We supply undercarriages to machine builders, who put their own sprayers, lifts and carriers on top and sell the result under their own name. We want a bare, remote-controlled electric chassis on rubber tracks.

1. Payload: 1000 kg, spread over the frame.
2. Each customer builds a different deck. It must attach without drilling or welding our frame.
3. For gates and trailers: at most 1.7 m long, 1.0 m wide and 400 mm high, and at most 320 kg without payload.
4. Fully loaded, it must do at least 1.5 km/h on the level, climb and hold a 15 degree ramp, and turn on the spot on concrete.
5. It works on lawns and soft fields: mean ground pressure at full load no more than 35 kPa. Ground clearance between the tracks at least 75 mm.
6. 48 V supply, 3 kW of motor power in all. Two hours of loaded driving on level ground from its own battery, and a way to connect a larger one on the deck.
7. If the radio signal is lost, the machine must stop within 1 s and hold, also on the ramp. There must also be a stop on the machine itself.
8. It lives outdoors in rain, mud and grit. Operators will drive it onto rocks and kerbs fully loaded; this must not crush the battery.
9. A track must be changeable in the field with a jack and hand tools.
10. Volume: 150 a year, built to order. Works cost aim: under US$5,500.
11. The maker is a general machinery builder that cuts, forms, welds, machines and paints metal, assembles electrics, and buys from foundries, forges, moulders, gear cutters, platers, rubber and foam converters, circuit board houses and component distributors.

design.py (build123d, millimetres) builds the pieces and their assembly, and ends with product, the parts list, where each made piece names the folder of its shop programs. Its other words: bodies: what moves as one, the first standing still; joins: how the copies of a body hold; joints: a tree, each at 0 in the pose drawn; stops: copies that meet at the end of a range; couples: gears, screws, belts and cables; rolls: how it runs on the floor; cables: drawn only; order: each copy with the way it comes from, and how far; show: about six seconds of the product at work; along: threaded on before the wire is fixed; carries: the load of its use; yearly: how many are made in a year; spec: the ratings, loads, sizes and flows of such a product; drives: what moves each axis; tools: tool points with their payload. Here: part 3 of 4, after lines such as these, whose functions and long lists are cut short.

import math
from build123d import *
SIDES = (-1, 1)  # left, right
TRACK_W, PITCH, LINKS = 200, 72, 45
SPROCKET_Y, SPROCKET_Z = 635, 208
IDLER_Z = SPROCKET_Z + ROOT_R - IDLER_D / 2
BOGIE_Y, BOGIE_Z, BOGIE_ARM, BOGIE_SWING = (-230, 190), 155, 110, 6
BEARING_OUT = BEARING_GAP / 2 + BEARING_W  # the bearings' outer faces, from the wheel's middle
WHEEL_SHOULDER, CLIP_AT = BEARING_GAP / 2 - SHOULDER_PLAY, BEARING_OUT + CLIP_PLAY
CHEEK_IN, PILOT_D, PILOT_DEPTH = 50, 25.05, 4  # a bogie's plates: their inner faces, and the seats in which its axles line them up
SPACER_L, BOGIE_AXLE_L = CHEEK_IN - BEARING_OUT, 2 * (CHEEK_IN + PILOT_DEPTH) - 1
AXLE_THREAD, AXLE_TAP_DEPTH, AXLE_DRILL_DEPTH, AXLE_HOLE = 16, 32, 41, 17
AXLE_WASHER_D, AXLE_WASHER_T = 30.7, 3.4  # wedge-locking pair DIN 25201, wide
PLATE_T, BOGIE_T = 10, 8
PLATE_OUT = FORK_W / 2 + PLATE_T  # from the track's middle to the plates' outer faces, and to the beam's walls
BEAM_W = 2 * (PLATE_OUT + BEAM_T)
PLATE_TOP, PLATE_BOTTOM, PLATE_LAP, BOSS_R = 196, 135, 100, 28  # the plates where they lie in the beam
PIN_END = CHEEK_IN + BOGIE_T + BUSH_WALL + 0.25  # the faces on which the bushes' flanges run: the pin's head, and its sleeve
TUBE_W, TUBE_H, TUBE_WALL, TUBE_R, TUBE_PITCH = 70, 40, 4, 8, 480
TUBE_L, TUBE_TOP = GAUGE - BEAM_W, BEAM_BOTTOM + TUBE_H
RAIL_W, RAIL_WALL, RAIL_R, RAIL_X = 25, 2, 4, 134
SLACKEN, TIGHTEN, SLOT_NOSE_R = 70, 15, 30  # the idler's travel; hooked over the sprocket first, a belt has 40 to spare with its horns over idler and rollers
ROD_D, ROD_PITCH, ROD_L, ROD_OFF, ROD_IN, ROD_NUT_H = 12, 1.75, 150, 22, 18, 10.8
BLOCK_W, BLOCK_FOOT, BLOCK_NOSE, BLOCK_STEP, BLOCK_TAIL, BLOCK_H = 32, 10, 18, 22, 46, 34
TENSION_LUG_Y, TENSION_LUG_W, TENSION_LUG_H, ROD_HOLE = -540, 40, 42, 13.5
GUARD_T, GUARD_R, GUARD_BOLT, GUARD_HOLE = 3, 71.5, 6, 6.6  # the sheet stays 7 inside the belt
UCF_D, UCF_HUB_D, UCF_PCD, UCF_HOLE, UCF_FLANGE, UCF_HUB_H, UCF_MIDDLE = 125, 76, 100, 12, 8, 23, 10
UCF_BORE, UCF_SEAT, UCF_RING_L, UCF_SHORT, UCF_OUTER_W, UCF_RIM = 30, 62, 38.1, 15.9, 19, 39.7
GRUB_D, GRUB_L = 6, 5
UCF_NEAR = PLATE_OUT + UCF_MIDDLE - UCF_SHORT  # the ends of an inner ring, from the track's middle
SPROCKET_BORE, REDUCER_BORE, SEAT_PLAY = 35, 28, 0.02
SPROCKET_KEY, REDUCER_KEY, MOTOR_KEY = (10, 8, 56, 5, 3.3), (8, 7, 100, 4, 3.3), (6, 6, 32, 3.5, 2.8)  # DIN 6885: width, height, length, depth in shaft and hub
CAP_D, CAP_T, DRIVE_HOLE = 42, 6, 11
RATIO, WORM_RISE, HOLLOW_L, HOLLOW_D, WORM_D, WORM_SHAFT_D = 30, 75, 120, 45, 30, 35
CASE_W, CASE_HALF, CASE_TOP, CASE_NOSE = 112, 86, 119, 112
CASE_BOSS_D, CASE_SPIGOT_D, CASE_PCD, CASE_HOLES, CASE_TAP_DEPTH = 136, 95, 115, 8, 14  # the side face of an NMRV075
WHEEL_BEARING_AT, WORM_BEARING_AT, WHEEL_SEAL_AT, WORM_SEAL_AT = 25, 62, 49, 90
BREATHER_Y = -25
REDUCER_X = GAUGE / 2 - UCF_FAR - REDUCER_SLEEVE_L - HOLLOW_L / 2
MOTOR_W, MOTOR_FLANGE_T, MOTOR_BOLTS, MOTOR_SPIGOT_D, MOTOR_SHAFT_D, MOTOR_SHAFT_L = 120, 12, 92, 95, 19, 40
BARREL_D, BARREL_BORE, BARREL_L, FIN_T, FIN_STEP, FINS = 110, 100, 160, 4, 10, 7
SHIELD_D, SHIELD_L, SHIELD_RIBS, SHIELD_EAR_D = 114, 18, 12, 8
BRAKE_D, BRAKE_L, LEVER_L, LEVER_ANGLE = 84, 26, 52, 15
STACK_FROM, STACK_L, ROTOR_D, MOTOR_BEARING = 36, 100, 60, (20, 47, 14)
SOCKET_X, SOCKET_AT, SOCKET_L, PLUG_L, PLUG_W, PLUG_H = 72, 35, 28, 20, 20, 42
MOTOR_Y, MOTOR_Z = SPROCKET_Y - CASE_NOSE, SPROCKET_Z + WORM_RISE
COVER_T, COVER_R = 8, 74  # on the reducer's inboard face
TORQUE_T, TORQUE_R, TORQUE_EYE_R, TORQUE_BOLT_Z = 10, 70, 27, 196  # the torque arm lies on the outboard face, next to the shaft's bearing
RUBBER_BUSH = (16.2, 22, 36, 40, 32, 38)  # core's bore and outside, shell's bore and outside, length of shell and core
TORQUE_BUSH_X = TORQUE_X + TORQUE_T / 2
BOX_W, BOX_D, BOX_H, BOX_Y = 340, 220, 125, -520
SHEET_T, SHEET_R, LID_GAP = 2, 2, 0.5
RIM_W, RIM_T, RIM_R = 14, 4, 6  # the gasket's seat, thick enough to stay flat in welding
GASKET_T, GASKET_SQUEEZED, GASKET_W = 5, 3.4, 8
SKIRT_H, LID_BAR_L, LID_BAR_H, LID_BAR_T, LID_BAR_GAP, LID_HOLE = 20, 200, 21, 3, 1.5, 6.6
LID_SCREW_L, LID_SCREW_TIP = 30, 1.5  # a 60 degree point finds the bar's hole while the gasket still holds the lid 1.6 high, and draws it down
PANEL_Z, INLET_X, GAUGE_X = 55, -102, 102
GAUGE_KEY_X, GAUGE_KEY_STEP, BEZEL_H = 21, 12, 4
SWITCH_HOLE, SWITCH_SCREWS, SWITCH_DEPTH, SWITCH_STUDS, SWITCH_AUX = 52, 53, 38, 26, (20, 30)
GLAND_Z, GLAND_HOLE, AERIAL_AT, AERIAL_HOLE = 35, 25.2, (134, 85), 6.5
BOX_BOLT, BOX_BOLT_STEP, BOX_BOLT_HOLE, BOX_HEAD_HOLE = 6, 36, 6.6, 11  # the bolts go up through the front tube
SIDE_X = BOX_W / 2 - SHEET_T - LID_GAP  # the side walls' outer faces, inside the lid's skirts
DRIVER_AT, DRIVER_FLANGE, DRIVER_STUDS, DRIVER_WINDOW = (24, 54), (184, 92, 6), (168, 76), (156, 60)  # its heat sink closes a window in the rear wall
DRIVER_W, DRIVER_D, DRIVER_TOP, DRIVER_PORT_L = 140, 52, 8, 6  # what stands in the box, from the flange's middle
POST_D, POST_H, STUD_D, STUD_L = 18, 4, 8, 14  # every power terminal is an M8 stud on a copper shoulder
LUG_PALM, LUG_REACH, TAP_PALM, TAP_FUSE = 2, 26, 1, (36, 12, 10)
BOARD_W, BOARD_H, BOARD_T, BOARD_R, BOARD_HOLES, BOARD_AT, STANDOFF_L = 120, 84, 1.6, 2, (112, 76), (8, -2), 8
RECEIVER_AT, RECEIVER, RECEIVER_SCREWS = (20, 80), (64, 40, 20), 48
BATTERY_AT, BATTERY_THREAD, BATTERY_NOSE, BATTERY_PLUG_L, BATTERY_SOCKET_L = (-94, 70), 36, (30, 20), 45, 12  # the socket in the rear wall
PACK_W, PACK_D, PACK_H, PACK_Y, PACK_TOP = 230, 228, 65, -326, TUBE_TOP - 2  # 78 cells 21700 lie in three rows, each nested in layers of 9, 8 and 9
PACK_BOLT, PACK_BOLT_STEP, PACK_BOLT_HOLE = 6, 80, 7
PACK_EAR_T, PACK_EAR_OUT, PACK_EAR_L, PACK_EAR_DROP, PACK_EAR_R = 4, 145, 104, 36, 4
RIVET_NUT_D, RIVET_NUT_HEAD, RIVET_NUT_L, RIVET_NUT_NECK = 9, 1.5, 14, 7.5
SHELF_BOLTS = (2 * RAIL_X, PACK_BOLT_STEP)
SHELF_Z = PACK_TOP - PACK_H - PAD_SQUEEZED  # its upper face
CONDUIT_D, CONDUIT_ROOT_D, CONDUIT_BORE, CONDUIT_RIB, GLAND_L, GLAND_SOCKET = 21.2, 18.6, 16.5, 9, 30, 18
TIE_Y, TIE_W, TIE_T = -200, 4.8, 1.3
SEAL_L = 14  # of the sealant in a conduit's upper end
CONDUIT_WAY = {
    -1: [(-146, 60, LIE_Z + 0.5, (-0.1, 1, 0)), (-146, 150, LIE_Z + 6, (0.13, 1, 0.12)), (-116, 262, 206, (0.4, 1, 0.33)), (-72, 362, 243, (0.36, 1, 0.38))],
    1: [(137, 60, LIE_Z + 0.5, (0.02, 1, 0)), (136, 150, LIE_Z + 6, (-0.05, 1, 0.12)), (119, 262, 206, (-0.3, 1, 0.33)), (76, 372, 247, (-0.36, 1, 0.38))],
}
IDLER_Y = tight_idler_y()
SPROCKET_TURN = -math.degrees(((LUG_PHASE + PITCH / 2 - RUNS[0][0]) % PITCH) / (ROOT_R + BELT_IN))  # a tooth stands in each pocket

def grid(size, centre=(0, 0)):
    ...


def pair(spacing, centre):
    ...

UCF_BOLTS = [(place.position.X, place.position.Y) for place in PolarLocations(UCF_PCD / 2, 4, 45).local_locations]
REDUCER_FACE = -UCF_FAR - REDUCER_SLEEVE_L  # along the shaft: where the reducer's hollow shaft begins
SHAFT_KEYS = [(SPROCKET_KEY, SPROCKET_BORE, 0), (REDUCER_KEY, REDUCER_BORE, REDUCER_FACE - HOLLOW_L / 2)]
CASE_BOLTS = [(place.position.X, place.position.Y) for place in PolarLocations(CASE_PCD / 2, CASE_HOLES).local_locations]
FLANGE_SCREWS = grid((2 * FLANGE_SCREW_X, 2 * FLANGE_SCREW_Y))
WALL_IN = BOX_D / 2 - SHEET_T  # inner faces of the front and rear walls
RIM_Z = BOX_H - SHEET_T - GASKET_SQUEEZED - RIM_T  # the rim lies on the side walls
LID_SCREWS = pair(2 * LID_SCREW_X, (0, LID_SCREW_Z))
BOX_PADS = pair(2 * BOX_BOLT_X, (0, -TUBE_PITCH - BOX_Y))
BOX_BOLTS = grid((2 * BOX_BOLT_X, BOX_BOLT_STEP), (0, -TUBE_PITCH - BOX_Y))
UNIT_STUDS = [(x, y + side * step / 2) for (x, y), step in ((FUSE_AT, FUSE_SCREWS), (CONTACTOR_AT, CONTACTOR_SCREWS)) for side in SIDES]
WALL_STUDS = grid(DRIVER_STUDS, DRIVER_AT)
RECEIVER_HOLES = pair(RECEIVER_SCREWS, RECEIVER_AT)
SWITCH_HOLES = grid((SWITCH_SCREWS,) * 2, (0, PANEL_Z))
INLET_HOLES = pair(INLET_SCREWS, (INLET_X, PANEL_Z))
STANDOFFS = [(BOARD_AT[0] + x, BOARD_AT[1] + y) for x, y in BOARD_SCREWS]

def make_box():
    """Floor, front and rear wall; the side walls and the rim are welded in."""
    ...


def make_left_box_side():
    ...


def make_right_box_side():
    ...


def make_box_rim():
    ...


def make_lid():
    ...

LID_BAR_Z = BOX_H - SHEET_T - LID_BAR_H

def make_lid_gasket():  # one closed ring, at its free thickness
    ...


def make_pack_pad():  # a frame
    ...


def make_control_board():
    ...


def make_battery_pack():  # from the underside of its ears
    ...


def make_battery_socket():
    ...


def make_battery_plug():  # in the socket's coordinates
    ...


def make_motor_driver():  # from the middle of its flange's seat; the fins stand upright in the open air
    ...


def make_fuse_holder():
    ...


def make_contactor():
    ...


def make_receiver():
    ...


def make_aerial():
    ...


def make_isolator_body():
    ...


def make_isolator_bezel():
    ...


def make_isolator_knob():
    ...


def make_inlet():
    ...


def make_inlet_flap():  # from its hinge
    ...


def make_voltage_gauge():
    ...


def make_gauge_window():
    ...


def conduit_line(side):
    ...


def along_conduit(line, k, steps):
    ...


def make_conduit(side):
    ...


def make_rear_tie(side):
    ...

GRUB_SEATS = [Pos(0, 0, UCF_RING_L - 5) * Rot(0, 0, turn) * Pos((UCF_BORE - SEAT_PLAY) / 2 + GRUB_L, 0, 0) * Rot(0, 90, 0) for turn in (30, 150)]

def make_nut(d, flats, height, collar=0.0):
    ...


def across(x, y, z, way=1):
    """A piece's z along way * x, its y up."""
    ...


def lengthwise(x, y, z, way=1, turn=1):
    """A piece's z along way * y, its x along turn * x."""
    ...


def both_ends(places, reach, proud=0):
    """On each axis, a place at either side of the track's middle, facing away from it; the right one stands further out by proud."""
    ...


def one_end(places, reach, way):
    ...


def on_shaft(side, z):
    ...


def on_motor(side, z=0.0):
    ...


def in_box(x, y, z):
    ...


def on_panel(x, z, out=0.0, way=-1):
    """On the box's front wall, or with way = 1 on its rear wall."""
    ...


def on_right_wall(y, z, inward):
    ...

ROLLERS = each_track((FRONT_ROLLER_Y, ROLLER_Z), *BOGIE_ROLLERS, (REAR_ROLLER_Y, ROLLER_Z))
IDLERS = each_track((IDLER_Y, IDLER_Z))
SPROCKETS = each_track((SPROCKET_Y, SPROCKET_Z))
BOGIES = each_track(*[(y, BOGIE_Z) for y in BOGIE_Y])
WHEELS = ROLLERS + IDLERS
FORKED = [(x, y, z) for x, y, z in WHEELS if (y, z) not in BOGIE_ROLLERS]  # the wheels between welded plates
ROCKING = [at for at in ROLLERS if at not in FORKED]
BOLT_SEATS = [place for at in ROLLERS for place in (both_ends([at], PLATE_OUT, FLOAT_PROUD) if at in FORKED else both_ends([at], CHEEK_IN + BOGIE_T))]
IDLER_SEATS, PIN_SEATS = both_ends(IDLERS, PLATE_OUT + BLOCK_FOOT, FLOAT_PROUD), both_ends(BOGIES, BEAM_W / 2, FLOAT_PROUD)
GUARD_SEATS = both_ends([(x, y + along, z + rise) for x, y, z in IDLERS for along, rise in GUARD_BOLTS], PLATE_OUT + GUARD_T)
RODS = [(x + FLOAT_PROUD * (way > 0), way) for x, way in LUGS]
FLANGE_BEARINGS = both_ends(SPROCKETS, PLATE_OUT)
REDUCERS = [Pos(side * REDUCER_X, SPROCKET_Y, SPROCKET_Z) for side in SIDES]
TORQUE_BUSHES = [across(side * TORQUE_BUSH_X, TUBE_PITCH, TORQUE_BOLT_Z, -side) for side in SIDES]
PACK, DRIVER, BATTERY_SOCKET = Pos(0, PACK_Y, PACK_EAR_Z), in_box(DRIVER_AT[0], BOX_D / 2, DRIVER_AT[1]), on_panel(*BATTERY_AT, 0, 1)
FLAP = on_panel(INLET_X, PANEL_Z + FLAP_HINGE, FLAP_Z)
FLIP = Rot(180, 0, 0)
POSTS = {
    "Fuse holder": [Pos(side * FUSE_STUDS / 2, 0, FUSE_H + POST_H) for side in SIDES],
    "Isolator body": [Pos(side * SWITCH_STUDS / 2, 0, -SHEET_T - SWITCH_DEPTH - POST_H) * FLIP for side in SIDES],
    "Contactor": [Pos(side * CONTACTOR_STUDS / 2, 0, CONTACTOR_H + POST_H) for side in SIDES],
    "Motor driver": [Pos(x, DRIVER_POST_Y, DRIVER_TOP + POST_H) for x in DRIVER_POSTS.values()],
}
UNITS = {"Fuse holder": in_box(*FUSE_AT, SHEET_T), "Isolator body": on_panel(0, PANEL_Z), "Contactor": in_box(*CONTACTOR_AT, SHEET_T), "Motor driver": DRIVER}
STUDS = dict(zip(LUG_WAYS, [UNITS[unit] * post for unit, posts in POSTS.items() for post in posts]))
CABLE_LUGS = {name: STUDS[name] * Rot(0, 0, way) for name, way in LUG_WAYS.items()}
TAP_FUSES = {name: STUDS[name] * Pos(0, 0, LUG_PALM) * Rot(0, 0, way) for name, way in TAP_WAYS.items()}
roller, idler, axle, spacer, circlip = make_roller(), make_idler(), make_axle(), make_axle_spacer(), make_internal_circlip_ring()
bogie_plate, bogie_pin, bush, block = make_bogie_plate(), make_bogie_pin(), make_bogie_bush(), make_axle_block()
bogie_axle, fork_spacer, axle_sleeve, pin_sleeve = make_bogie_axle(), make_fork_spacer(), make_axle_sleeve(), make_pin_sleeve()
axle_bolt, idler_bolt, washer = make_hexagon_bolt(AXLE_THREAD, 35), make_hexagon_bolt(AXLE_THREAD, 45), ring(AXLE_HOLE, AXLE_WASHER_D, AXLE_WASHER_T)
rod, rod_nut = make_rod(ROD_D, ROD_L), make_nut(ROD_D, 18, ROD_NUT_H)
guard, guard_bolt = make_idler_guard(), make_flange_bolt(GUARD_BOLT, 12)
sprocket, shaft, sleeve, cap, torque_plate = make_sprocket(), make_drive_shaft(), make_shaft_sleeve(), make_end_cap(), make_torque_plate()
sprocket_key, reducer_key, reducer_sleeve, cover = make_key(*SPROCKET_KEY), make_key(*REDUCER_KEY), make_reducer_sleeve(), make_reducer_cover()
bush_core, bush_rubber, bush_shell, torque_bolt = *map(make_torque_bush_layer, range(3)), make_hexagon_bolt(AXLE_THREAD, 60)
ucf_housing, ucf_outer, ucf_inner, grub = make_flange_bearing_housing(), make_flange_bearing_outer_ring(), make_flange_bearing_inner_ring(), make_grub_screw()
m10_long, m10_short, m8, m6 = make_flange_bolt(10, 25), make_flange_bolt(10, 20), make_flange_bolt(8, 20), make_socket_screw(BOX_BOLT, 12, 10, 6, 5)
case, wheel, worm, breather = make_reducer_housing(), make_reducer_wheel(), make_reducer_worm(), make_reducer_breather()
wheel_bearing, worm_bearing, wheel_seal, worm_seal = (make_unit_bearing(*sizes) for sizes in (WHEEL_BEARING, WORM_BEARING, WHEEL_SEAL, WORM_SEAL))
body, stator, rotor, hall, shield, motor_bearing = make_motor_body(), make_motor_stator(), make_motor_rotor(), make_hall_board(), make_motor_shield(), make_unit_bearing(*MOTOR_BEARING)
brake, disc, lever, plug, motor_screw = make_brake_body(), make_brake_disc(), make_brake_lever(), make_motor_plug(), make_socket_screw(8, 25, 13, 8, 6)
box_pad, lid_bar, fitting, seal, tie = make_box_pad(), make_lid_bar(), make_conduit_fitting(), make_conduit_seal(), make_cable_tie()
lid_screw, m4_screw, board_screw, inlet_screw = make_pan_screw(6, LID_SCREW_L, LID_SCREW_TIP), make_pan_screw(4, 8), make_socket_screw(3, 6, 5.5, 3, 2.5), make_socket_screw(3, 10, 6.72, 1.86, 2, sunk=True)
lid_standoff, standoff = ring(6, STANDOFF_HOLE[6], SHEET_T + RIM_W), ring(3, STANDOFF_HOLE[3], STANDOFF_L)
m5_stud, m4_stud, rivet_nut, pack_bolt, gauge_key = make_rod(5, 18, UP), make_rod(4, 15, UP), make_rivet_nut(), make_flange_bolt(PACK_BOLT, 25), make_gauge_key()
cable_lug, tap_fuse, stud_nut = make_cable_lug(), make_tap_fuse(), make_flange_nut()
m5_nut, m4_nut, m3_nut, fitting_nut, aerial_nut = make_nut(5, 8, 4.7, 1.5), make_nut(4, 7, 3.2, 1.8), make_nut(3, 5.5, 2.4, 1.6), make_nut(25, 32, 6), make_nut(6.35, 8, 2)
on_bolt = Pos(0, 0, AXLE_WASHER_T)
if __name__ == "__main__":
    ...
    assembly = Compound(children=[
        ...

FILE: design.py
        *[place * circlip for place in both_ends(WHEELS, CLIP_AT)],  # Circlip
        *[place * spacer for place in both_ends(ROCKING, BEARING_OUT)],  # Axle spacer
        *[place * fork_spacer for place in one_end(FORKED, BEARING_OUT, -1)],  # Fork spacer
        *[place * axle_sleeve for place in one_end(FORKED, BEARING_OUT, 1)],  # Axle sleeve
        *[place * washer for place in BOLT_SEATS + IDLER_SEATS],  # Axle washer
        *[place * on_bolt * axle_bolt for place in BOLT_SEATS],  # Axle bolt
        *[place * on_bolt * idler_bolt for place in IDLER_SEATS],  # Idler bolt
        *[place * bogie_plate for place in both_ends(BOGIES, CHEEK_IN)],  # Bogie plate
        *[place * bush for place in both_ends(BOGIES, CHEEK_IN + BOGIE_T)],  # Bogie bush
        *[across(*at) * bogie_pin for at in BOGIES],  # Bogie pin
        *[place * pin_sleeve for place in one_end(BOGIES, PIN_END, 1)],  # Pin sleeve
        *[place * washer for place in PIN_SEATS],  # Pin washer
        *[place * on_bolt * axle_bolt for place in PIN_SEATS],  # Pin bolt
        *[Plane((x - way * ROD_OFF, IDLER_Y, IDLER_Z), (0, 1, 0), (way, 0, 0)).location * block for x, way in RODS],  # Axle block
        *[lengthwise(x, IDLER_Y + BLOCK_TAIL - ROD_IN + ROD_L, IDLER_Z) * rod for x, _ in RODS],  # Tension rod
        *[lengthwise(x, TENSION_LUG_Y + PLATE_T * (way > 0), IDLER_Z, way) * Rot(0, 0, 30) * rod_nut for x, _ in RODS for way in SIDES],  # Tension nut
        *[across(x + way * (PLATE_OUT + GUARD_T / 2) - GUARD_T / 2, y, z) * guard for x, y, z in IDLERS for way in SIDES],  # Idler guard
        *[place * guard_bolt for place in GUARD_SEATS],  # Guard bolt
        *[on_shaft(side, 0) * Rot(0, 0, 90) * sprocket for side in SIDES],  # Sprocket
        *[on_shaft(side, 0) * shaft for side in SIDES],  # Drive shaft
        *[on_shaft(side, 0) * Plane((0, SPROCKET_BORE / 2 - SPROCKET_KEY[3], 0), (0, 0, 1), (0, 1, 0)).location * sprocket_key for side in SIDES],  # Sprocket key
        *[on_shaft(side, SHAFT_KEYS[1][2]) * Plane((0, REDUCER_BORE / 2 - REDUCER_KEY[3], 0), (0, 0, 1), (0, 1, 0)).location * reducer_key for side in SIDES],  # Reducer key
        *[on_shaft(side, -UCF_NEAR) * sleeve for side in SIDES],  # Shaft sleeve
        *[on_shaft(side, REDUCER_FACE) * reducer_sleeve for side in SIDES],  # Reducer sleeve
        *[on_shaft(side, REDUCER_FACE - HOLLOW_L) * FLIP * cap for side in SIDES],  # End cap
        *[on_shaft(side, REDUCER_FACE - HOLLOW_L - CAP_T) * FLIP * m10_long for side in SIDES],  # End bolt
        *[place * ucf_housing for place in FLANGE_BEARINGS],  # Flange bearing housing
        *[place * Pos(0, 0, UCF_MIDDLE) * ucf_outer for place in FLANGE_BEARINGS],  # Flange bearing outer ring
        *[place * Pos(0, 0, UCF_MIDDLE - UCF_SHORT) * ucf_inner for place in FLANGE_BEARINGS],  # Flange bearing inner ring
        *[place * Pos(0, 0, UCF_MIDDLE - UCF_SHORT) * seat * grub for place in FLANGE_BEARINGS for seat in GRUB_SEATS],  # Grub screw
        *[place * Pos(x, y, UCF_FLANGE) * m10_short for place in FLANGE_BEARINGS for x, y in UCF_BOLTS],  # Bearing bolt
        *[place * case for place in REDUCERS],  # Reducer housing
        *[on_shaft(side, REDUCER_FACE - HOLLOW_L / 2) * wheel for side in SIDES],  # Reducer wheel
        *[on_motor(side) * worm for side in SIDES],  # Reducer worm
        *[place * Pos(0, BREATHER_Y, CASE_TOP - 3) * breather for place in REDUCERS],  # Reducer breather
        *[place * across(way * WHEEL_BEARING_AT, 0, 0, way) * wheel_bearing for place in REDUCERS for way in SIDES],  # Reducer wheel bearing
        *[place * across(way * WHEEL_SEAL_AT, 0, 0, way) * wheel_seal for place in REDUCERS for way in SIDES],  # Reducer wheel seal
        *[place * lengthwise(0, way * WORM_BEARING_AT, WORM_RISE, way) * worm_bearing for place in REDUCERS for way in SIDES],  # Reducer worm bearing
        *[place * lengthwise(0, -WORM_SEAL_AT, WORM_RISE, -1) * worm_seal for place in REDUCERS],  # Reducer worm seal
        *[across(side * TORQUE_BUSH_X - TORQUE_T / 2, SPROCKET_Y, SPROCKET_Z) * torque_plate for side in SIDES],  # Torque plate
        *[across(side * (REDUCER_X - CASE_W / 2), SPROCKET_Y, SPROCKET_Z, -side) * cover for side in SIDES],  # Reducer cover

        *[place * across(way * (CASE_W / 2 + t), y, z, way) * m8 for place, side in zip(REDUCERS, SIDES) for way, t in ((side, TORQUE_T), (-side, COVER_T)) for y, z in CASE_BOLTS],  # Reducer bolt
        *[place * bush_core for place in TORQUE_BUSHES],  # Torque bush core
        *[place * bush_rubber for place in TORQUE_BUSHES],  # Torque bush rubber
        *[place * bush_shell for place in TORQUE_BUSHES],  # Torque bush shell
        *[place * Pos(0, 0, RUBBER_BUSH[5] / 2) * washer for place in TORQUE_BUSHES],  # Torque washer
        *[place * Pos(0, 0, RUBBER_BUSH[5] / 2) * on_bolt * torque_bolt for place in TORQUE_BUSHES],  # Torque bolt
        *[on_motor(side) * body for side in SIDES],  # Motor body
        *[on_motor(side) * stator for side in SIDES],  # Motor stator
        *[on_motor(side) * rotor for side in SIDES],  # Motor rotor
        *[on_motor(side, z - MOTOR_BEARING[2]) * motor_bearing for side in SIDES for z in (-2, -BARREL_L)],  # Motor bearing
        *[on_motor(side, -BARREL_L) * hall for side in SIDES],  # Motor Hall board
        *[on_motor(side, -BARREL_L) * shield for side in SIDES],  # Motor end shield
        *[on_motor(side, -BARREL_L - SHIELD_L) * brake for side in SIDES],  # Brake body
        *[on_motor(side, -BARREL_L - SHIELD_L) * disc for side in SIDES],  # Brake disc
        *[on_motor(side, -BARREL_L - SHIELD_L - BRAKE_L) * Rot(0, 0, -LEVER_ANGLE) * lever for side in SIDES],  # Brake release lever
        *[on_motor(side, -MOTOR_FLANGE_T) * Pos(x, y) * FLIP * motor_screw for side in SIDES for x, y in grid((MOTOR_BOLTS,) * 2)],  # Motor screw
        *[on_motor(side, -MOTOR_FLANGE_T) * Pos(x, y) * FLIP * board_screw for side in SIDES for x, y in FLANGE_SCREWS],  # Motor flange screw
        *[on_motor(side, -SOCKET_AT - SOCKET_L) * Pos(SOCKET_X, 0) * plug for side in SIDES],  # Motor plug
        in_box(0, 0, 0) * make_box(),  # Box-1
        across(-SIDE_X, BOX_Y, TUBE_TOP) * make_left_box_side(),  # Left box side-1
        across(SIDE_X - SHEET_T, BOX_Y, TUBE_TOP) * make_right_box_side(),  # Right box side-1
        in_box(0, 0, RIM_Z) * make_box_rim(),  # Box rim-1
        *[in_box(x, y, SHEET_T) * box_pad for x, y in BOX_PADS],  # Box pad
        *[in_box(x, y, -TUBE_WALL) * FLIP * m6 for x, y in BOX_BOLTS],  # Box bolt
        *[in_box(x, y, 0) * m4_stud for x, y in UNIT_STUDS],  # Unit stud
        *[on_panel(x, z, -SHEET_T, 1) * m5_stud for x, z in WALL_STUDS],  # Driver stud
        *[on_panel(x, z, 0, way) * FLIP * lid_standoff for way in SIDES for x, z in LID_SCREWS],  # Lid standoff
        *[in_box(x, y, 0) * standoff for x, y in STANDOFFS],  # Standoff
        in_box(*BOARD_AT, STANDOFF_L) * make_control_board(),  # Control board-1
        *[in_box(x, y, STANDOFF_L + BOARD_T) * board_screw for x, y in STANDOFFS],  # Board screw
        on_right_wall(*RECEIVER_AT, SHEET_T) * make_receiver(),  # Radio receiver-1
        *[on_right_wall(y, z, 0) * FLIP * m4_screw for y, z in RECEIVER_HOLES],  # Receiver screw
        on_panel(*AERIAL_AT, 0, 1) * make_aerial(),  # Aerial-1
        on_panel(*AERIAL_AT, -SHEET_T, 1) * FLIP * aerial_nut,  # Aerial nut-1
        on_panel(0, PANEL_Z) * make_isolator_body(),  # Isolator body-1
        on_panel(0, PANEL_Z, 1) * make_isolator_bezel(),  # Isolator bezel-1
        on_panel(0, PANEL_Z) * make_isolator_knob(),  # Isolator knob-1
        *[on_panel(x, z) * m4_screw for x, z in SWITCH_HOLES],  # Isolator screw
        on_panel(INLET_X, PANEL_Z) * make_inlet(),  # Charging inlet-1
        FLAP * make_inlet_flap(),  # Inlet flap-1
        *[on_panel(x, z, 3) * inlet_screw for x, z in INLET_HOLES],  # Inlet screw
        *[on_panel(x, z, -SHEET_T) * FLIP * m3_nut for x, z in INLET_HOLES],  # Inlet nut
        on_panel(GAUGE_X, PANEL_Z) * make_voltage_gauge(),  # Voltage gauge-1
        on_panel(GAUGE_X - 4, PANEL_Z, 1.5) * make_gauge_window(),  # Gauge window-1
        *[on_panel(GAUGE_X + GAUGE_KEY_X, PANEL_Z + side * GAUGE_KEY_STEP / 2) * gauge_key for side in SIDES],  # Gauge key
        UNITS["Fuse holder"] * make_fuse_holder(),  # Fuse holder-1
        UNITS["Contactor"] * make_contactor(),  # Contactor-1
        *[in_box(x, y, SHEET_T + 5) * m4_nut for x, y in UNIT_STUDS],  # Unit nut
        DRIVER * make_motor_driver(),  # Motor driver-1
        *[on_panel(x, z, DRIVER_FLANGE[2], 1) * m5_nut for x, z in WALL_STUDS],  # Driver nut
        *[place * cable_lug for place in CABLE_LUGS.values()],  # Cable lug
        *[place * tap_fuse for place in TAP_FUSES.values()],  # Tap fuse
        *[place * Pos(0, 0, LUG_PALM + TAP_PALM * (name in TAP_FUSES)) * stud_nut for name, place in STUDS.items()],  # Terminal nut
        BATTERY_SOCKET * make_battery_socket(),  # Battery socket-1
        BATTERY_SOCKET * Pos(0, 0, -SHEET_T) * FLIP * make_nut(BATTERY_THREAD, 41, 6),  # Socket nut-1
        BATTERY_SOCKET * make_battery_plug(),  # Battery plug-1
        PACK * make_battery_pack(),  # Battery pack-1
        Pos(0, PACK_Y, SHELF_Z) * make_pack_pad(),  # Pack pad-1
        *[PACK * Pos(x, y, -RIVET_NUT_HEAD) * rivet_nut for x, y in grid(SHELF_BOLTS)],  # Rivet nut
        *[PACK * Pos(x, y, PACK_EAR_T) * pack_bolt for x, y in grid(SHELF_BOLTS)],  # Shelf bolt
        *[on_panel(side * RAIL_X, GLAND_Z, 0, 1) * fitting for side in SIDES],  # Conduit fitting
        *[on_panel(side * RAIL_X, GLAND_Z, -SHEET_T, 1) * FLIP * fitting_nut for side in SIDES],  # Fitting nut
        make_conduit(-1),  # Left conduit-1
        make_conduit(1),  # Right conduit-1
        *[lengthwise(side * RAIL_X, TIE_Y, TUBE_TOP, -1) * tie for side in SIDES],  # Cable tie
        lengthwise(-RAIL_X, CONDUIT_WAY[-1][0][1], TUBE_TOP, -1) * make_rear_tie(-1),  # Left rear tie-1
        lengthwise(RAIL_X, CONDUIT_WAY[1][0][1], TUBE_TOP, -1) * make_rear_tie(1),  # Right rear tie-1
        *[along_conduit(conduit_line(side), 1, 1).offset(-SEAL_L / 2).location * Rot(0, 90 - 90 * side, 0) * seal for side in SIDES],  # Conduit seal
        in_box(0, 0, BOX_H) * make_lid(),  # Lid-1
        *[lengthwise(0, BOX_Y + way * (WALL_IN - RIM_W - LID_BAR_GAP - LID_BAR_T / 2) + LID_BAR_T / 2, TUBE_TOP + LID_BAR_Z, -1) * lid_bar for way in SIDES],  # Lid bar
        in_box(0, 0, BOX_H - SHEET_T - GASKET_T) * make_lid_gasket(),  # Lid gasket-1
        *[on_panel(x, z, 0, way) * lid_screw for way in SIDES for x, z in LID_SCREWS],  # Lid screw
    ])


# The product

def copies(name, *numbers):
    return [f"{name}-{n}" for n in numbers]


def run(name, count, k=1):
    """The k-th run of count copies."""
    return copies(name, *range(count * (k - 1) + 1, count * k + 1))


def made(name, material, finish, *threads):
    return {name: {"folder": name.lower().replace(" ", "_"), "material": material, "finish": finish, **({"threads": list(threads)} if threads else {})}}


def thread(d, pitch, start, end, male=False):
    return {"male": male, "d": d, "pitch": pitch, "from": list(start), "to": list(end)}


def bought(name, material, finish, grams, *threads):
    return {"bought": name, "material": material, "finish": finish, "grams": grams, **({"threads": list(threads)} if threads else {})}


def flange_bolt(d, length, pitch, grams):
    return bought(f"self-locking serrated flange bolt M{d} x {length}, class 8.8, zinc plated, DIN 6921", "steel, class 8.8", "zinc steel", grams, thread(d, pitch, (0, 0, 0), (0, 0, -length), True))


def studs(unit):
    return [thread(STUD_D, 1.25, post.position, (post * Pos(0, 0, STUD_L)).position, True) for post in POSTS[unit]]


def put(names, way, travel):
    return {"put": names if isinstance(names, list) else [names], "from": list(way), "travel": travel}


def lowered(names, way, travel):
    """Copies that come down from above, and then go in sideways."""
    return {"put": names if isinstance(names, list) else [names], "path": [[travel * v for v in way], [0, 0, 200]]}


def from_both_sides(names, travel):
    """Copies that alternate between the left and the right of what they go on."""
    return [put(names[0::2], LEFT, travel), put(names[1::2], RIGHT, travel)] if names else []


LEFT, RIGHT, FRONT, REAR, BELOW, ABOVE = (-1, 0, 0), (1, 0, 0), (0, -1, 0), (0, 1, 0), (0, 0, -1), (0, 0, 1)
HANDS = {1: "left", 2: "right"}
# Rated: 9.5 N m x 30 x 0.76; at 50 rpm the belt makes 1.73 km/h. From rest the worm gives only 0.53, and the motor's 28 N m make 445; as it gains speed
# the driver lowers its current limit, so that the reducer never gets more than the peak. A turn on the spot with 1000 kg on concrete takes about 310 N m
# for some seconds, and is held to 500 rpm of the motors, where the reducer is rated highest.
RATED_TORQUE, PEAK_TORQUE = 215, 430
PER_SIDE = len(ROLLERS) // 2
BLACK, BOX_PAINT, YELLOW_ZINC, BLACK_ZINC = "#17181a paint", "#353535 paint", "#c9a84c zinc steel", "#26272a zinc steel"
LOCK_WASHER = f"wedge-locking washer pair M{AXLE_THREAD}, {AXLE_HOLE} x {AXLE_WASHER_D} x {AXLE_WASHER_T}, DIN 25201"
CABLE_TIE = bought("nylon cable tie 4.8 wide, UV black, drawn round rail and conduit", "PA6", "black plastic", 1.5)
REDUCER = f"worm gear reducer NMRV075, {RATIO} to 1, hollow shaft 28, square input flange, 230 N m at 1400 rpm, 305 N m at 500 rpm, 460 N m briefly, 0.55 l oil"
MOTOR = "brushless DC motor 48 V 1500 W 1500 rpm, 28 N m peak, with Hall sensors, winding thermistor and spring-applied brake 8 N m 48 V 25 W"
UCF = "piloted flange bearing unit UCFC206, shaft 30, spigot 80, bolts on a 100 circle"
TORQUE_BUSH = "bonded rubber-metal bush 16 x 40 x 32 / 38, 3 kN radial"
ISOLATOR = "rotary battery isolator switch 48 V 200 A, 0-1, with detent and an early-break auxiliary contact 3 A"
INLET = "charging inlet 53.3 V DC 10 A with sprung flap, T-keyed against mains leads, screwed, 6.3 mm tabs"
BATTERY_CONNECTOR = "sealed, keyed latching battery connector, 2 x 120 A and 2 x 15 A, touch-proof"
GAUGE_UNIT = "panel voltage gauge 8 to 100 V 0.3 W, snap-in"
FITTING = "sealed conduit fitting M25 x 1.5 for AD 21.2, with locknut"
AERIAL = "stub aerial 2.4 GHz on an SMA bulkhead, with nut"
CONDUIT = "corrugated conduit AD 21.2, flexible, cut to length"

pieces = {
    **made("Side beam", "mild steel S235", BLACK),
    **made("Bogie stop", "structural steel S355", BLACK),
    **made("Beam web", "structural steel S355", BLACK),
    **made("End web", "structural steel S355", BLACK),
    **made("Idler plate", "structural steel S355", BLACK),
    **made("Right idler plate", "structural steel S355", BLACK),
    **made("Drive plate", "structural steel S355", BLACK),
    **made("Right drive plate", "structural steel S355", BLACK),
    **made("Tension lug", "structural steel S355", BLACK),
    **made("Torque lug", "structural steel S355", BLACK),
    **made("Front tube", "structural steel S355", BLACK),
    **made("Cross tube", "structural steel S355", BLACK),
    **made("Rail", "mild steel S235", BLACK),
    **made("Roller", "ductile iron", BLACK),
    **made("Idler", "ductile iron", BLACK),
    **made("Axle", "steel C45", "zinc steel"),
    **made("Bogie axle", "steel C45", "zinc steel"),
    **made("Axle spacer", "mild steel S235", "zinc steel"),
    **made("Fork spacer", "mild steel S235", "zinc steel"),
    **made("Axle sleeve", "steel C45", "zinc steel"),
    **made("Pin sleeve", "steel C45", "zinc steel"),
    **made("Bogie plate", "structural steel S355", BLACK),
    **made("Bogie pin", "steel C45", "chrome"),
    **made("Axle block", "steel C45", BLACK_ZINC, thread(ROD_D, ROD_PITCH, (BLOCK_TAIL, 0, ROD_OFF), (BLOCK_STEP, 0, ROD_OFF))),
    **made("Sprocket", "alloy steel 42CrMo4", BLACK),
    **made("Drive shaft", "alloy steel 42CrMo4", BLACK_ZINC),
    **made("Shaft sleeve", "mild steel S235", BLACK_ZINC),
    **made("Reducer sleeve", "mild steel S235", BLACK_ZINC),
    **made("End cap", "mild steel S235", "zinc steel"),
    **made("Torque plate", "structural steel S355", BLACK),
    **made("Reducer cover", "mild steel S235", BLACK),
    **made("Idler guard", "mild steel S235", BLACK),
    **made("Box", "steel DC01", BOX_PAINT),
    **made("Left box side", "steel DC01", BOX_PAINT),
    **made("Right box side", "steel DC01", BOX_PAINT),
    **made("Box rim", "mild steel S235", BOX_PAINT),
    **made("Box pad", "mild steel S235", BOX_PAINT),
    **made("Lid", "steel DC01", BOX_PAINT),
    **made("Lid bar", "steel DC01", BOX_PAINT),
    **made("Shelf", "structural steel S355", BLACK),
    **made("Skid runner", "structural steel S355", BLACK),
    **made("Lid gasket", "foam", "black rubber"),  # soft EPDM, 30 kPa at a quarter of its thickness: 300 N shut the lid
    **made("Pack pad", "foam", "black rubber"),
    **made("Control board", "FR4", "green plastic"),
    "Rubber track": bought(f"rubber track {TRACK_W} x {PITCH} x {LINKS}, endless belt with forged cores and steel cord", "rubber NR", "#3a3c41 rubber", 33000),
    "Bearing inner ring": {"bought": "BEARING 6205"},
    "Bearing outer ring": {"bought": "BEARING 6205"},
    "Circlip": bought("bore circlip DIN 472 52 x 2, groove 55 x 2.15", "spring steel", "blackened spring steel", 8.768),
    "Axle washer": bought(LOCK_WASHER, "steel C45", "zinc steel", 13),
    "Axle bolt": {"bought": "ISO4017 M16x35"},
    "Idler bolt": {"bought": "ISO4017 M16x45", "finish": BLACK_ZINC},
    "Pin washer": bought(LOCK_WASHER, "steel C45", YELLOW_ZINC, 13),
    "Pin bolt": {"bought": "ISO4017 M16x35", "finish": YELLOW_ZINC},
    "Bogie bush": bought("flanged composite bush 25 x 28 x 11.5, flange 35", "mild steel strip with sintered bronze and PTFE lining", "tin-plated steel", 14.7),
    "Tension rod": {"bought": f"ROD M{ROD_D}x{ROD_L}", "finish": BLACK_ZINC},
    "Tension nut": {"bought": f"ISO4032 M{ROD_D}", "finish": BLACK_ZINC},
    "Sprocket key": bought("parallel key DIN6885 A 10 x 8 x 56, steel C45", "steel C45", "bright steel", 34),
    "Reducer key": bought("parallel key DIN6885 A 8 x 7 x 100, steel C45", "steel C45", "bright steel", 43),
    "End bolt": flange_bolt(10, 25, 1.5, 30),
    "Bearing bolt": flange_bolt(10, 20, 1.5, 27),
    "Torque bolt": {"bought": "ISO4017 M16x60"},
    "Torque washer": bought(LOCK_WASHER, "steel C45", "zinc steel", 13),
    "Torque bush core": bought(TORQUE_BUSH, "mild steel S235", "blackened steel", 52),
    "Torque bush rubber": bought(TORQUE_BUSH, "rubber NR", "black rubber", 22),
    "Torque bush shell": bought(TORQUE_BUSH, "mild steel S235", "blackened steel", 60),
    "Reducer bolt": flange_bolt(8, 20, 1.25, 16),
    "Guard bolt": flange_bolt(GUARD_BOLT, 12, 1, 5.5),
    "Box bolt": {"bought": f"ISO4762 M{BOX_BOLT}x12"},
    "Flange bearing housing": bought(UCF, "cast iron", BLACK, 900),
    "Flange bearing outer ring": bought(UCF, "bearing steel 100Cr6 with rubber seals", "bright steel", 170),
    "Flange bearing inner ring": bought(UCF, "bearing steel 100Cr6", "bright steel", 140, *[thread(GRUB_D, 1, seat.position, (seat * Pos(0, 0, -GRUB_L)).position) for seat in GRUB_SEATS]),
    "Grub screw": {"bought": f"ISO4026 M{GRUB_D}x{GRUB_L}"},  # they come with the bearings, and have a fine pitch there
    "Reducer housing": bought(REDUCER, "aluminium A380", "#2f6fc0 paint", 4300,
                              *[thread(8, 1.25, (s * CASE_W / 2, y, z), (s * (CASE_W / 2 - CASE_TAP_DEPTH), y, z)) for s in SIDES for y, z in CASE_BOLTS],
                              *[thread(8, 1.25, (x, -CASE_NOSE, z), (x, 16 - CASE_NOSE, z)) for x, z in grid((MOTOR_BOLTS,) * 2, (0, WORM_RISE))]),
    "Reducer wheel": bought(REDUCER, "phosphor bronze", "bronze", 2750),
    "Reducer worm": bought(REDUCER, "case-hardening steel 16MnCr5", "bright steel", 1100),
    "Reducer breather": bought(REDUCER, "aluminium", "aluminium", 12),
    "Reducer wheel bearing": bought(REDUCER, "bearing steel 100Cr6", "bright steel", 245),
    "Reducer worm bearing": bought(REDUCER, "bearing steel 100Cr6", "bright steel", 155),
    "Reducer wheel seal": bought(REDUCER, "steel with NBR lip", "black rubber", 18),
    "Reducer worm seal": bought(REDUCER, "steel with NBR lip", "black rubber", 13),
    "Motor body": bought(MOTOR, "aluminium 6063-T6", "#d6d5d0 paint", 1650, *[thread(3, 0.5, (x, y, -MOTOR_FLANGE_T), (x, y, 10 - MOTOR_FLANGE_T)) for x, y in FLANGE_SCREWS]),
    "Motor stator": bought(MOTOR, "electrical steel M400-50A", "copper", 4100),
    "Motor rotor": bought(MOTOR, "steel C45", "bright steel", 2500),
    "Motor bearing": bought(MOTOR, "bearing steel 100Cr6", "bright steel", 106),
    "Motor Hall board": bought(MOTOR, "FR4", "green plastic", 12),
    "Motor end shield": bought(MOTOR, "aluminium A380", BLACK, 380),
    "Brake body": bought(MOTOR, "mild steel S235", "zinc steel", 820),
    "Brake disc": bought(MOTOR, "steel hub, aluminium disc with linings", "black linings", 80),
    "Brake release lever": bought(MOTOR, "mild steel S235", "#8a908c paint", 105),
    "Motor screw": {"bought": "ISO4762 M8x25", "finish": "zinc steel"},
    "Motor flange screw": bought(MOTOR, "steel, class 8.8", "blackened steel", 0.7, thread(3, 0.5, (0, 0, 0), (0, 0, -6), True)),
    "Motor plug": bought("sealed, keyed latching motor plug, 3 x 110 A peak and 8 signal contacts", "PA6-GF30", "black plastic", 45),
    "Driver stud": {"bought": "STUD M5x18"},
    "Unit stud": {"bought": "STUD M4x15"},
    "Standoff": {"bought": f"STANDOFF M3x{STANDOFF_L}"},
    "Lid standoff": {"bought": f"STANDOFF M6x{SHEET_T + RIM_W}"},
    "Board screw": {"bought": "ISO4762 M3x6"},
    "Isolator screw": {"bought": "ISO7045 M4x8"},
    "Receiver screw": {"bought": "ISO7045 M4x8"},
    "Lid screw": bought(f"sealing screw M6 x {LID_SCREW_L}, pan head, cone point, with a seal under the head and a locking patch", "stainless steel 304", "stainless steel", 8,
                        thread(6, 1, (0, 0, 0), (0, 0, 4 - LID_SCREW_L), True)),
    "Inlet screw": {"bought": "ISO10642 M3x10", "finish": "zinc steel"},
    "Inlet nut": {"bought": "ISO10511 M3"},
    "Unit nut": {"bought": "ISO10511 M4"},
    "Driver nut": {"bought": "ISO7040 M5"},
    "Shelf bolt": flange_bolt(PACK_BOLT, 25, 1, 8),
    "Rivet nut": bought("blind rivet nut M6, flat head, sheet 0.5-3, steel", "zinc steel", "zinc steel", 4.3, thread(PACK_BOLT, 1, (0, 0, -RIVET_NUT_NECK), (0, 0, -RIVET_NUT_L))),
    "Terminal nut": bought("serrated flange nut M8, class 8, zinc plated, DIN 6923", "steel, class 8", "zinc steel", 7.9, thread(STUD_D, 1.25, (0, 0, 0), (0, 0, STUD_D))),
    "Cable lug": bought("tubular cable lug 16 mm2, M8, crimped", "copper, tinned", "tin", 7),
    "Tap fuse": bought("stud-mounted fuse holder M8 with fuse 58 V 5 A", "PA6-GF30", "black plastic", 9),
    "Radio receiver": bought("industrial radio receiver 2.4 GHz, 5 V 0.5 W, 300 m, with a stop relay 48 V 3 A that opens on the handset's stop or 0.5 s without signal", "ABS", "black plastic", 55,
                             *[thread(4, 0.7, (x, y, 0), (x, y, 8)) for x, y in pair(RECEIVER_SCREWS, (0, 0))]),
    "Aerial": bought(AERIAL, "brass", "black plastic", 8, thread(6.35, 0.706, (0, 0, 0), (0, 0, -10), True)),
    "Aerial nut": bought(AERIAL, "brass", "brass", 0.4, thread(6.35, 0.706, (0, 0, 0), (0, 0, 2))),
    "Isolator body": bought(ISOLATOR, "PA6-GF30", "black plastic", 225, *studs("Isolator body"), *[thread(4, 0.7, (x, y, -SHEET_T), (x, y, -SHEET_T - 8)) for x, y in grid((SWITCH_SCREWS,) * 2)]),
    "Isolator bezel": bought(ISOLATOR, "aluminium", "aluminium", 7),
    "Isolator knob": bought(ISOLATOR, "PA6-GF30", "#d3162b plastic", 35),
    "Charging inlet": bought(INLET, "PA6", "black plastic", 14),
    "Inlet flap": bought(INLET, "PA6", "black plastic", 2.5),
    "Voltage gauge": bought(GAUGE_UNIT, "ABS", "black plastic", 20),
    "Gauge window": bought(GAUGE_UNIT, "PC", "#5c605e plastic", 1),
    "Gauge key": bought(GAUGE_UNIT, "ABS", "#d8d8d4 plastic", 0.1),
    "Fuse holder": bought("bolt-in fuse holder with fuse 58 V 125 A", "PA6-GF30", "black plastic", 90, *studs("Fuse holder")),
    "Contactor": bought("sealed DC contactor 150 A, 250 A for 3 minutes, coil 48 V 3 W", "PA6-GF30", "black plastic", 290, *studs("Contactor")),
    "Battery pack": bought("lithium-ion battery pack 48 V 30 Ah, 13S6P of 25 A power cells in a sealed aluminium case with relief vent, 150 A, with protection board (BMS), thermistor, "
                           "and a charge port behind a 15 A fuse and a blocking diode", "aluminium 5052-H32", "#1c1d20 paint", 7500),
    "Battery socket": bought(f"socket of a {BATTERY_CONNECTOR}, M36 x 1.5 with locknut", "PA6-GF30", "black plastic", 70, thread(BATTERY_THREAD, 1.5, (0, 0, 0), (0, 0, -BATTERY_SOCKET_L), True)),
    "Socket nut": bought("locknut M36 x 1.5", "PA6-GF30", "black plastic", 4, thread(BATTERY_THREAD, 1.5, (0, 0, 0), (0, 0, 6))),
    "Battery plug": bought(f"plug of a {BATTERY_CONNECTOR}", "PA6", "black plastic", 80),
    "Motor driver": bought("dual brushless motor driver 48 V, 2 x 60 A, 2 x 110 A peak, battery current limited to 140 A, Hall and thermistor inputs, isolated enable, ready and tacho lines, "
                           "on a finned through-wall heat sink", "aluminium 6063-T6", "aluminium", 1350, *studs("Motor driver")),
    "Conduit fitting": bought(FITTING, "PA6", "black plastic", 14, thread(25, 1.5, (0, 0, 0), (0, 0, -10), True)),
    "Fitting nut": bought(FITTING, "PA6", "black plastic", 3, thread(25, 1.5, (0, 0, 0), (0, 0, 6))),
    "Left conduit": {**bought(CONDUIT, "PA6", "#26272a plastic", 45), "flexible": True},
    "Right conduit": {**bought(CONDUIT, "PA6", "#26272a plastic", 45), "flexible": True},
    "Conduit seal": bought("polyurethane sealant, filled round the five cables", "rubber", "black rubber", 2),
    "Cable tie": CABLE_TIE,
    "Left rear tie": CABLE_TIE,
    "Right rear tie": CABLE_TIE,
}
# Screws without a lock nut, serration, patch or locking washer, and the tension rods in their blocks, are set with threadlocker, which also seals those
# in the box's floor and side. The panel's units, the driver's flange, the socket, the aerial, the fittings and the rivet nuts with their bolts are bedded in neutral silicone. Neither film is drawn
# The M16 bolts are class 8.8, and clamp thin collars and tubes: those of axles, idlers and pins are tightened to 120 N m, those through the rubber bushes to 80 N m

bodies, joints, joins, couples, stops, order = {"frame": ["Side beam-1"]}, [], [], [], [], []


def hinge(name, on, at, members, axis=RIGHT, **more):
    bodies[name] = members
    joints.append({"name": name, "type": "hinge", "on": on, "moves": name, "at": list(at), "axis": list(axis), **more})


def turning(n, wheel):
    """What turns with the n-th wheel."""
    return [wheel] + run("Bearing outer ring", 2, n) + run("Circlip", 2, n)


def on_axle(n):
    """The n-th wheel's axle, and what lies against its left and its right bearing."""
    if WHEELS[n - 1] in FORKED:
        return [f"{part}-{FORKED.index(WHEELS[n - 1]) + 1}" for part in ("Axle", "Fork spacer", "Axle sleeve")]
    k = ROCKING.index(WHEELS[n - 1]) + 1
    return [f"Bogie axle-{k}"] + run("Axle spacer", 2, k)


def standing(n):
    """What is clamped to the n-th axle."""
    bolts = run("Axle bolt", 2, n) if n <= len(ROLLERS) else run("Idler bolt", 2, n - len(ROLLERS))
    return on_axle(n) + run("Bearing inner ring", 2, n) + run("Axle washer", 2, n) + bolts


def wheel_joins(n, wheel):
    return [[outer, wheel, "press"] for outer in run("Bearing outer ring", 2, n)] + [[clip, wheel, "snap"] for clip in run("Circlip", 2, n)]


def wheel_group(n, wheel):
    rings, (axle, left, right) = zip(run("Bearing inner ring", 2, n), run("Bearing outer ring", 2, n), (LEFT, RIGHT)), on_axle(n)
    return {"group": f"wheel {n}", "steps": [{"put": [wheel]}, put(axle, RIGHT, BOGIE_AXLE_L + 5), *[put([a, b], way, 35) for a, b, way in rings],
                                             *from_both_sides(run("Circlip", 2, n), 20), put(left, LEFT, 20), *[put(right, RIGHT, 20)] * (WHEELS[n - 1] in ROCKING)]}


def axle_bolts(*numbers):
    washers, bolts = ([name for n in numbers for name in run(kind, 2, n)] for kind in ("Axle washer", "Axle bolt"))
    return from_both_sides(washers, 10) + from_both_sides(bolts, 40)


def reducer_parts(k):
    return [f"Reducer {part}-{k}" for part in ("housing", "wheel", "worm", "breather", "worm seal")] + [n for part in ("wheel bearing", "wheel seal", "worm bearing") for n in run(f"Reducer {part}", 2, k)]


def motor_parts(k):
    return [f"Motor {part}-{k}" for part in ("body", "stator", "rotor", "Hall board", "end shield")] + run("Motor bearing", 2, k) + run("Motor flange screw", 4, k) + [f"Brake {part}-{k}" for part in ("body", "disc", "release lever")]


def forks(kind, k):
    return [f"{kind.capitalize()} plate-{k}", f"Right {kind} plate-{k}"]


# The frame is MAG welded in a jig, then powder coated
for k in HANDS:
    front, rear, ribs = forks("idler", k), forks("drive", k), run("Bogie stop", 4, k) + [f"Beam web-{k}"]
    joins += [[plate, f"Side beam-{k}", "weld"] for plate in front + rear + ribs + ["Front tube-1", "Cross tube-1", "Cross tube-2"]]
    joins += [[web, part, "weld"] for web, fork in zip(run("End web", 2, k), (front, rear)) for part in fork + [f"Side beam-{k}"]]
    joins += [[lug, plate, "weld"] for lug, plate in zip(run("Tension lug", 2, k), front)]
    joins += [[rail, tube, "weld"] for rail, tubes in zip(run("Rail", 2, k), (("Front tube-1", "Cross tube-1"), ("Cross tube-1", "Cross tube-2"))) for tube in tubes]
    joins += [[f"Torque lug-{k}", "Cross tube-2", "weld"]]
    joins += [[f"Skid runner-{k}", part, "weld"] for part in ("Front tube-1", "Cross tube-1", "Shelf-1")]
    order += [{"group": f"side frame {k}", "steps": [{"put": [f"Side beam-{k}"]}, put(ribs, BELOW, 100), put(front, FRONT, PLATE_LAP + 10), put(rear, REAR, PLATE_LAP + 10),
                                                     put(run("End web", 2, k), BELOW, 150), *from_both_sides(run("Tension lug", 2, k), 20)]}]
joins += [["Shelf-1", "Front tube-1", "weld"]]
order += [{"group": "skid", "steps": [{"put": ["Shelf-1"]}, *from_both_sides(run("Skid runner", 2), 20)]}]
order += [{"put": ["@side frame 1"]}, put(["Front tube-1", "Cross tube-1", "Cross tube-2"], RIGHT, 30), put("@side frame 2", RIGHT, 30),
          put("@skid", BELOW, 20), put(run("Rail", 4), ABOVE, 40), put(run("Torque lug", 2), ABOVE, 20)]

for k, hand in HANDS.items():
    side, first, last = SIDES[k - 1], PER_SIDE * (k - 1) + 1, len(ROLLERS) + k
    outboard, inboard = (side, 0, 0), (-side, 0, 0)
    carrier = dict.fromkeys(range(first, first + PER_SIDE), "frame")

    for j, end in enumerate(("front", "rear")):
        b, name, own = 2 * k - 1 + j, f"{hand} {end} bogie", (first + 1 + 2 * j, first + 2 + 2 * j)
        cheeks, bushes = run("Bogie plate", 2, b), run("Bogie bush", 2, b)
        hinge(name, "frame", BOGIES[b - 1], cheeks + bushes + standing(own[0]) + standing(own[1]), range=[-BOGIE_SWING, BOGIE_SWING], holds_by="load")
        carrier.update(dict.fromkeys(own, name))
        stops += [{"joint": name, "at": way * BOGIE_SWING, "between": [cheeks[0], stop]} for way, stop in zip(SIDES, run("Bogie stop", 2, b))]
        joins += [[bush, plate, "press"] for bush, plate in zip(bushes, cheeks)]
        order += [wheel_group(n, f"Roller-{n}") for n in own]
        order += [{"group": name, "steps": [{"put": [cheeks[0]]}, put([f"@wheel {n}" for n in own], RIGHT, 20), put(cheeks[1], RIGHT, 20), *from_both_sides(bushes, 15),
                                            put(f"Bogie pin-{b}", LEFT, BEAM_W), *axle_bolts(*own)]},
                  put(f"@{name}", BELOW, 100), put(f"Pin sleeve-{b}", RIGHT, 15), *from_both_sides(run("Pin washer", 2, b), 10), *from_both_sides(run("Pin bolt", 2, b), 40)]

    for n, on in carrier.items():
        hinge(f"{hand} roller {n - first + 1}", on, ROLLERS[n - 1], turning(n, f"Roller-{n}"))
        joins += wheel_joins(n, f"Roller-{n}")
        if on == "frame":
            order += [wheel_group(n, f"Roller-{n}"), put(f"@wheel {n}", BELOW, 100), put(on_axle(n)[2], RIGHT, 25), *axle_bolts(n)]

    slide, blocks, rods, nuts = f"{hand} tensioner", run("Axle block", 2, k), run("Tension rod", 2, k), run("Tension nut", 4, k)
    bodies[slide] = standing(last) + blocks + rods
    # The range is the slot's: forward of the drawn place it takes up a belt that has stretched. The idler's bolts clamp it as well, and are slackened first
    joints.append({"name": slide, "type": "slide", "on": "frame", "moves": slide, "at": list(IDLERS[k - 1]), "axis": list(REAR), "range": [-TIGHTEN, SLACKEN],
                   "holds_by": [nuts[0], f"Tension lug-{2 * k - 1}"], "after": {}})
    backed_off = joints[-1]["after"]
    for j, nut in enumerate(nuts):  # a push nut before each lug, a lock nut behind it
        name, turns = f"{hand} {('push', 'lock')[j % 2]} nut {j // 2 + 1}", round(360 * (-SLACKEN, TIGHTEN)[j % 2] / ROD_PITCH)
        bodies[name], backed_off[name] = [nut], turns
        joints.append({"name": name, "type": "screw", "on": slide, "moves": name, "at": [RODS[2 * k - 2 + j // 2][0], TENSION_LUG_Y, IDLER_Z], "axis": list(REAR),
                       "pitch": ROD_PITCH, "range": sorted([0, turns])})
    stops += [{"joint": slide, "at": at, "between": [f"Idler bolt-{2 * k - 1}", f"Idler plate-{k}"]} for at in (-TIGHTEN, SLACKEN)]
    hinge(f"{hand} idler", slide, IDLERS[k - 1], turning(last, f"Idler-{k}"))
    joins += wheel_joins(last, f"Idler-{k}")
    order += [wheel_group(last, f"Idler-{k}"), put(f"@wheel {last}", FRONT, 140), put(on_axle(last)[2], RIGHT, 25)]
    for j, (block, rod) in enumerate(zip(blocks, rods)):
        order += [{"group": f"push rod {k}.{j}", "steps": [{"put": [block]}, put(rod, REAR, ROD_IN + 5), put(nuts[2 * j], REAR, ROD_L)]}, put(f"@push rod {k}.{j}", FRONT, 90)]
    order += [put(nuts[1::2], REAR, 70), *from_both_sides(run("Axle washer", 2, last), 10), *from_both_sides(run("Idler bolt", 2, k), 50)]

    drive, units, sleeves = f"{hand} track", (2 * k - 1, 2 * k)[::-side], [f"Shaft sleeve-{k}", f"Reducer sleeve-{k}"]  # the outboard bearing first
    hinge(drive, "frame", SPROCKETS[k - 1], [f"{part}-{k}" for part in ("Sprocket", "Drive shaft", "Sprocket key", "Reducer key", "End cap", "End bolt", "Reducer wheel")]
          + sleeves + run("Flange bearing inner ring", 2, k) + run("Grub screw", 4, k))
    hinge(f"{hand} rotor", "frame", (side * REDUCER_X, MOTOR_Y, MOTOR_Z), [f"Motor rotor-{k}", f"Brake disc-{k}", f"Reducer worm-{k}"], REAR)
    couples += [{"follows": f"{hand} rotor", "drive": drive, "ratio": RATIO, "between": [f"Reducer worm-{k}", f"Reducer wheel-{k}"], "unit": True}]
    couples += [{"follows": follower, "drive": drive, "between": [wheel, f"Sprocket-{k}"], "belt": f"Rubber track-{k}"}
                for follower, wheel in [(f"{hand} idler", f"Idler-{k}")] + [(f"{hand} roller {n - first + 1}", f"Roller-{n}") for n in carrier]]
    keyway = tuple(round(v, 4) for v in Vector(ABOVE).rotate(Axis.X, SPROCKET_TURN))
    flange_unit = lambda n: [f"Flange bearing {part}-{n}" for part in ("housing", "outer ring", "inner ring")]
    order += [{"group": f"shaft {k}", "steps": [{"put": [f"Drive shaft-{k}"]}, put([f"Sprocket key-{k}"], keyway, 15)]},
              put(f"Sprocket-{k}", REAR, 200), put(f"@shaft {k}", outboard, 360), put(sleeves[0], inboard, 220),
              put(flange_unit(units[0]), outboard, 50), put(flange_unit(units[1]), inboard, 195),
              put(run("Bearing bolt", 4, units[0]), outboard, 30), put(run("Bearing bolt", 4, units[1]), inboard, 195),
              put(sleeves[1], inboard, 165), put(f"Reducer key-{k}", keyway, 15)]

# Each reducer gets its torque arm and cover on the bench. Its end bolt draws the stack tight; then the grub screws are set, and one bolt goes through the rubber bush
for k, side in zip(HANDS, SIDES):
    outboard, inboard, bush = (side, 0, 0), (-side, 0, 0), [f"Torque bush {part}-{k}" for part in ("shell", "rubber", "core")]
    joins += [[bush[0], f"Torque plate-{k}", "press"]]
    order += [{"group": f"torque arm {k}", "steps": [{"put": [f"Torque plate-{k}"]}, put(bush, RIGHT, 30)]},
              {"group": f"reducer {k}", "steps": [{"put": reducer_parts(k)}, put(f"@torque arm {k}", outboard, 20), put(run("Reducer bolt", CASE_HOLES, 2 * k - 1), outboard, 25),
                                                  put(f"Reducer cover-{k}", inboard, 10), put(run("Reducer bolt", CASE_HOLES, 2 * k), inboard, 25)]},
              put(f"@reducer {k}", inboard, HOLLOW_L + 25), lowered(f"End cap-{k}", inboard, 20), lowered(f"End bolt-{k}", inboard, 40),
              *[put(name, tuple((FLANGE_BEARINGS[n - 1] * seat).z_axis.direction), 10) for n in (2 * k - 1, 2 * k) for name, seat in zip(run("Grub screw", 2, n), GRUB_SEATS)],
              put(f"Torque washer-{k}", inboard, 10), put(f"Torque bolt-{k}", inboard, 65)]
order += [put(motor_parts(1), FRONT, MOTOR_SHAFT_L + 10), put(motor_parts(2), FRONT, MOTOR_SHAFT_L + 10), put(run("Motor screw", 8), FRONT, 30),
          {"put": run("Rubber track", 2), "in_place": "wound"},  # an endless belt: with the idler drawn back it is hooked over the sprocket, then laid on from the side
          *from_both_sides(run("Idler guard", 4), 45), *from_both_sides(run("Guard bolt", len(GUARD_SEATS)), 20)]

hinge("isolator", "frame", on_panel(0, PANEL_Z).position, ["Isolator knob-1"], FRONT, range=[0, 90], holds_by=["Isolator knob-1", "Isolator body-1"])
hinge("inlet flap", "frame", FLAP.position, ["Inlet flap-1"], LEFT, range=[0, 100], holds_by=["Inlet flap-1", "Charging inlet-1"])
# The box is TIG welded tight all round, and the lid's bars are stitched on; both are powder coated with their studs and standoffs in and masked
box_sides = ["Left box side-1", "Right box side-1"]
joins += [[part, "Box-1", "weld"] for part in box_sides + ["Box rim-1"] + run("Box pad", 2)] + [[bar, "Lid-1", "weld"] for bar in run("Lid bar", 2)]
joins += [[part, side, "weld"] for side, pad in zip(box_sides, run("Box pad", 2)) for part in ("Box rim-1", pad)]
joins += [[part, "Box-1", "press"] for part in run("Unit stud", 4) + run("Driver stud", 4) + run("Standoff", len(STANDOFFS)) + run("Lid standoff", 4)]  # self-clinching
joins += [["Lid gasket-1", "Lid-1", "glue"], ["Pack pad-1", "Shelf-1", "glue"]]  # self-adhesive foam
joins += [[nut, f"Rail-{2 * k - 1}", "crimp"] for k in HANDS for nut in run("Rivet nut", 2, k)] + [["Battery plug-1", "Battery socket-1", "snap"]]
joins += [["Voltage gauge-1", "Box-1", "snap"], ["Gauge window-1", "Voltage gauge-1", "glue"]]
for k, hand in HANDS.items():
    conduit = f"{hand.capitalize()} conduit-1"
    joins += [[conduit, f"Conduit fitting-{k}", "snap"], [f"Conduit seal-{k}", conduit, "glue"], [f"Motor plug-{k}", f"Motor body-{k}", "snap"]]
    joins += [[tie, held, "tie"] for tie, rail in zip((f"Cable tie-{k}", f"{hand.capitalize()} rear tie-1"), run("Rail", 2, k)) for held in (conduit, rail)]
lugs, stud_nuts = run("Cable lug", len(STUDS)), run("Terminal nut", len(STUDS))  # the third and fourth are the isolator's
order += [
    {"group": "isolator", "steps": [{"put": ["Isolator body-1", "Isolator bezel-1", "Isolator knob-1"]}, put(lugs[2:4], REAR, STUD_L + 2), put(stud_nuts[2:4], REAR, STUD_L + 2)]},
    {"group": "box", "steps": [
        {"put": ["Box-1"]}, put(run("Unit stud", 4) + run("Standoff", len(STANDOFFS)), BELOW, 20), put(run("Driver stud", 4) + run("Lid standoff", 2, 1), FRONT, 20), put(run("Lid standoff", 2, 2), REAR, 20),
        put(run("Box pad", 2), ABOVE, BOX_H), put("Left box side-1", LEFT, 15), put("Right box side-1", RIGHT, 15), put("Box rim-1", ABOVE, 15),
        put("Control board-1", ABOVE, BOX_H), put(run("Board screw", len(STANDOFFS)), ABOVE, 15), lowered("Radio receiver-1", LEFT, 20), put(run("Receiver screw", 2), RIGHT, 15),
        put(run("Conduit fitting", 2) + ["Aerial-1", "Battery socket-1"], REAR, 15),
        *[{"put": [nut], "path": [[0, -30, 0], [-side * 20, 0, 0], [0, 0, BOX_H]]} for nut, side in zip(run("Fitting nut", 2), SIDES)], lowered(["Aerial nut-1", "Socket nut-1"], FRONT, 18),
        put(["Fuse holder-1", "Contactor-1"], ABOVE, BOX_H), put(run("Unit nut", 4), ABOVE, 15),
        lowered("@isolator", REAR, 55), put(run("Isolator screw", 4), FRONT, 15),
        put(["Charging inlet-1", "Inlet flap-1"], FRONT, 30), put(run("Inlet screw", 2), FRONT, 15), lowered(run("Inlet nut", 2), REAR, 35),
        put(["Voltage gauge-1", "Gauge window-1", *run("Gauge key", 2)], FRONT, 25), put("Motor driver-1", REAR, DRIVER_D + 10), put(run("Driver nut", 4), REAR, 15),
        put(lugs[:2] + lugs[4:], ABOVE, STUD_L + 2), put(run("Tap fuse", len(TAP_FUSES)), ABOVE, STUD_L + 2), put(stud_nuts[:2] + stud_nuts[4:], ABOVE, STUD_L + 2)]},
    put(run("Rivet nut", 4), ABOVE, RIVET_NUT_L + 5), put("Pack pad-1", ABOVE, PACK_H + 10), put("Battery pack-1", ABOVE, PACK_H + 10), put(run("Shelf bolt", 4), ABOVE, 30),
    put("@box", ABOVE, 30), put(run("Box bolt", 4), BELOW, TUBE_H + 15),
    put(["Left conduit-1", "Right conduit-1"], REAR, GLAND_SOCKET + 5), {"put": run("Cable tie", 2) + ["Left rear tie-1", "Right rear tie-1"], "in_place": "tied"},
    {"put": run("Conduit seal", 2), "in_place": "poured"}, put(run("Motor plug", 2), FRONT, 15),
    {"group": "lid", "steps": [{"put": ["Lid-1"]}, put(run("Lid bar", 2), BELOW, 10), put("Lid gasket-1", BELOW, 30)]},
    put("@lid", ABOVE, 40), put(run("Lid screw", 2, 1), FRONT, LID_SCREW_L + 5), put(run("Lid screw", 2, 2), REAR, LID_SCREW_L + 5), put("Battery plug-1", REAR, BATTERY_NOSE[1]),
]
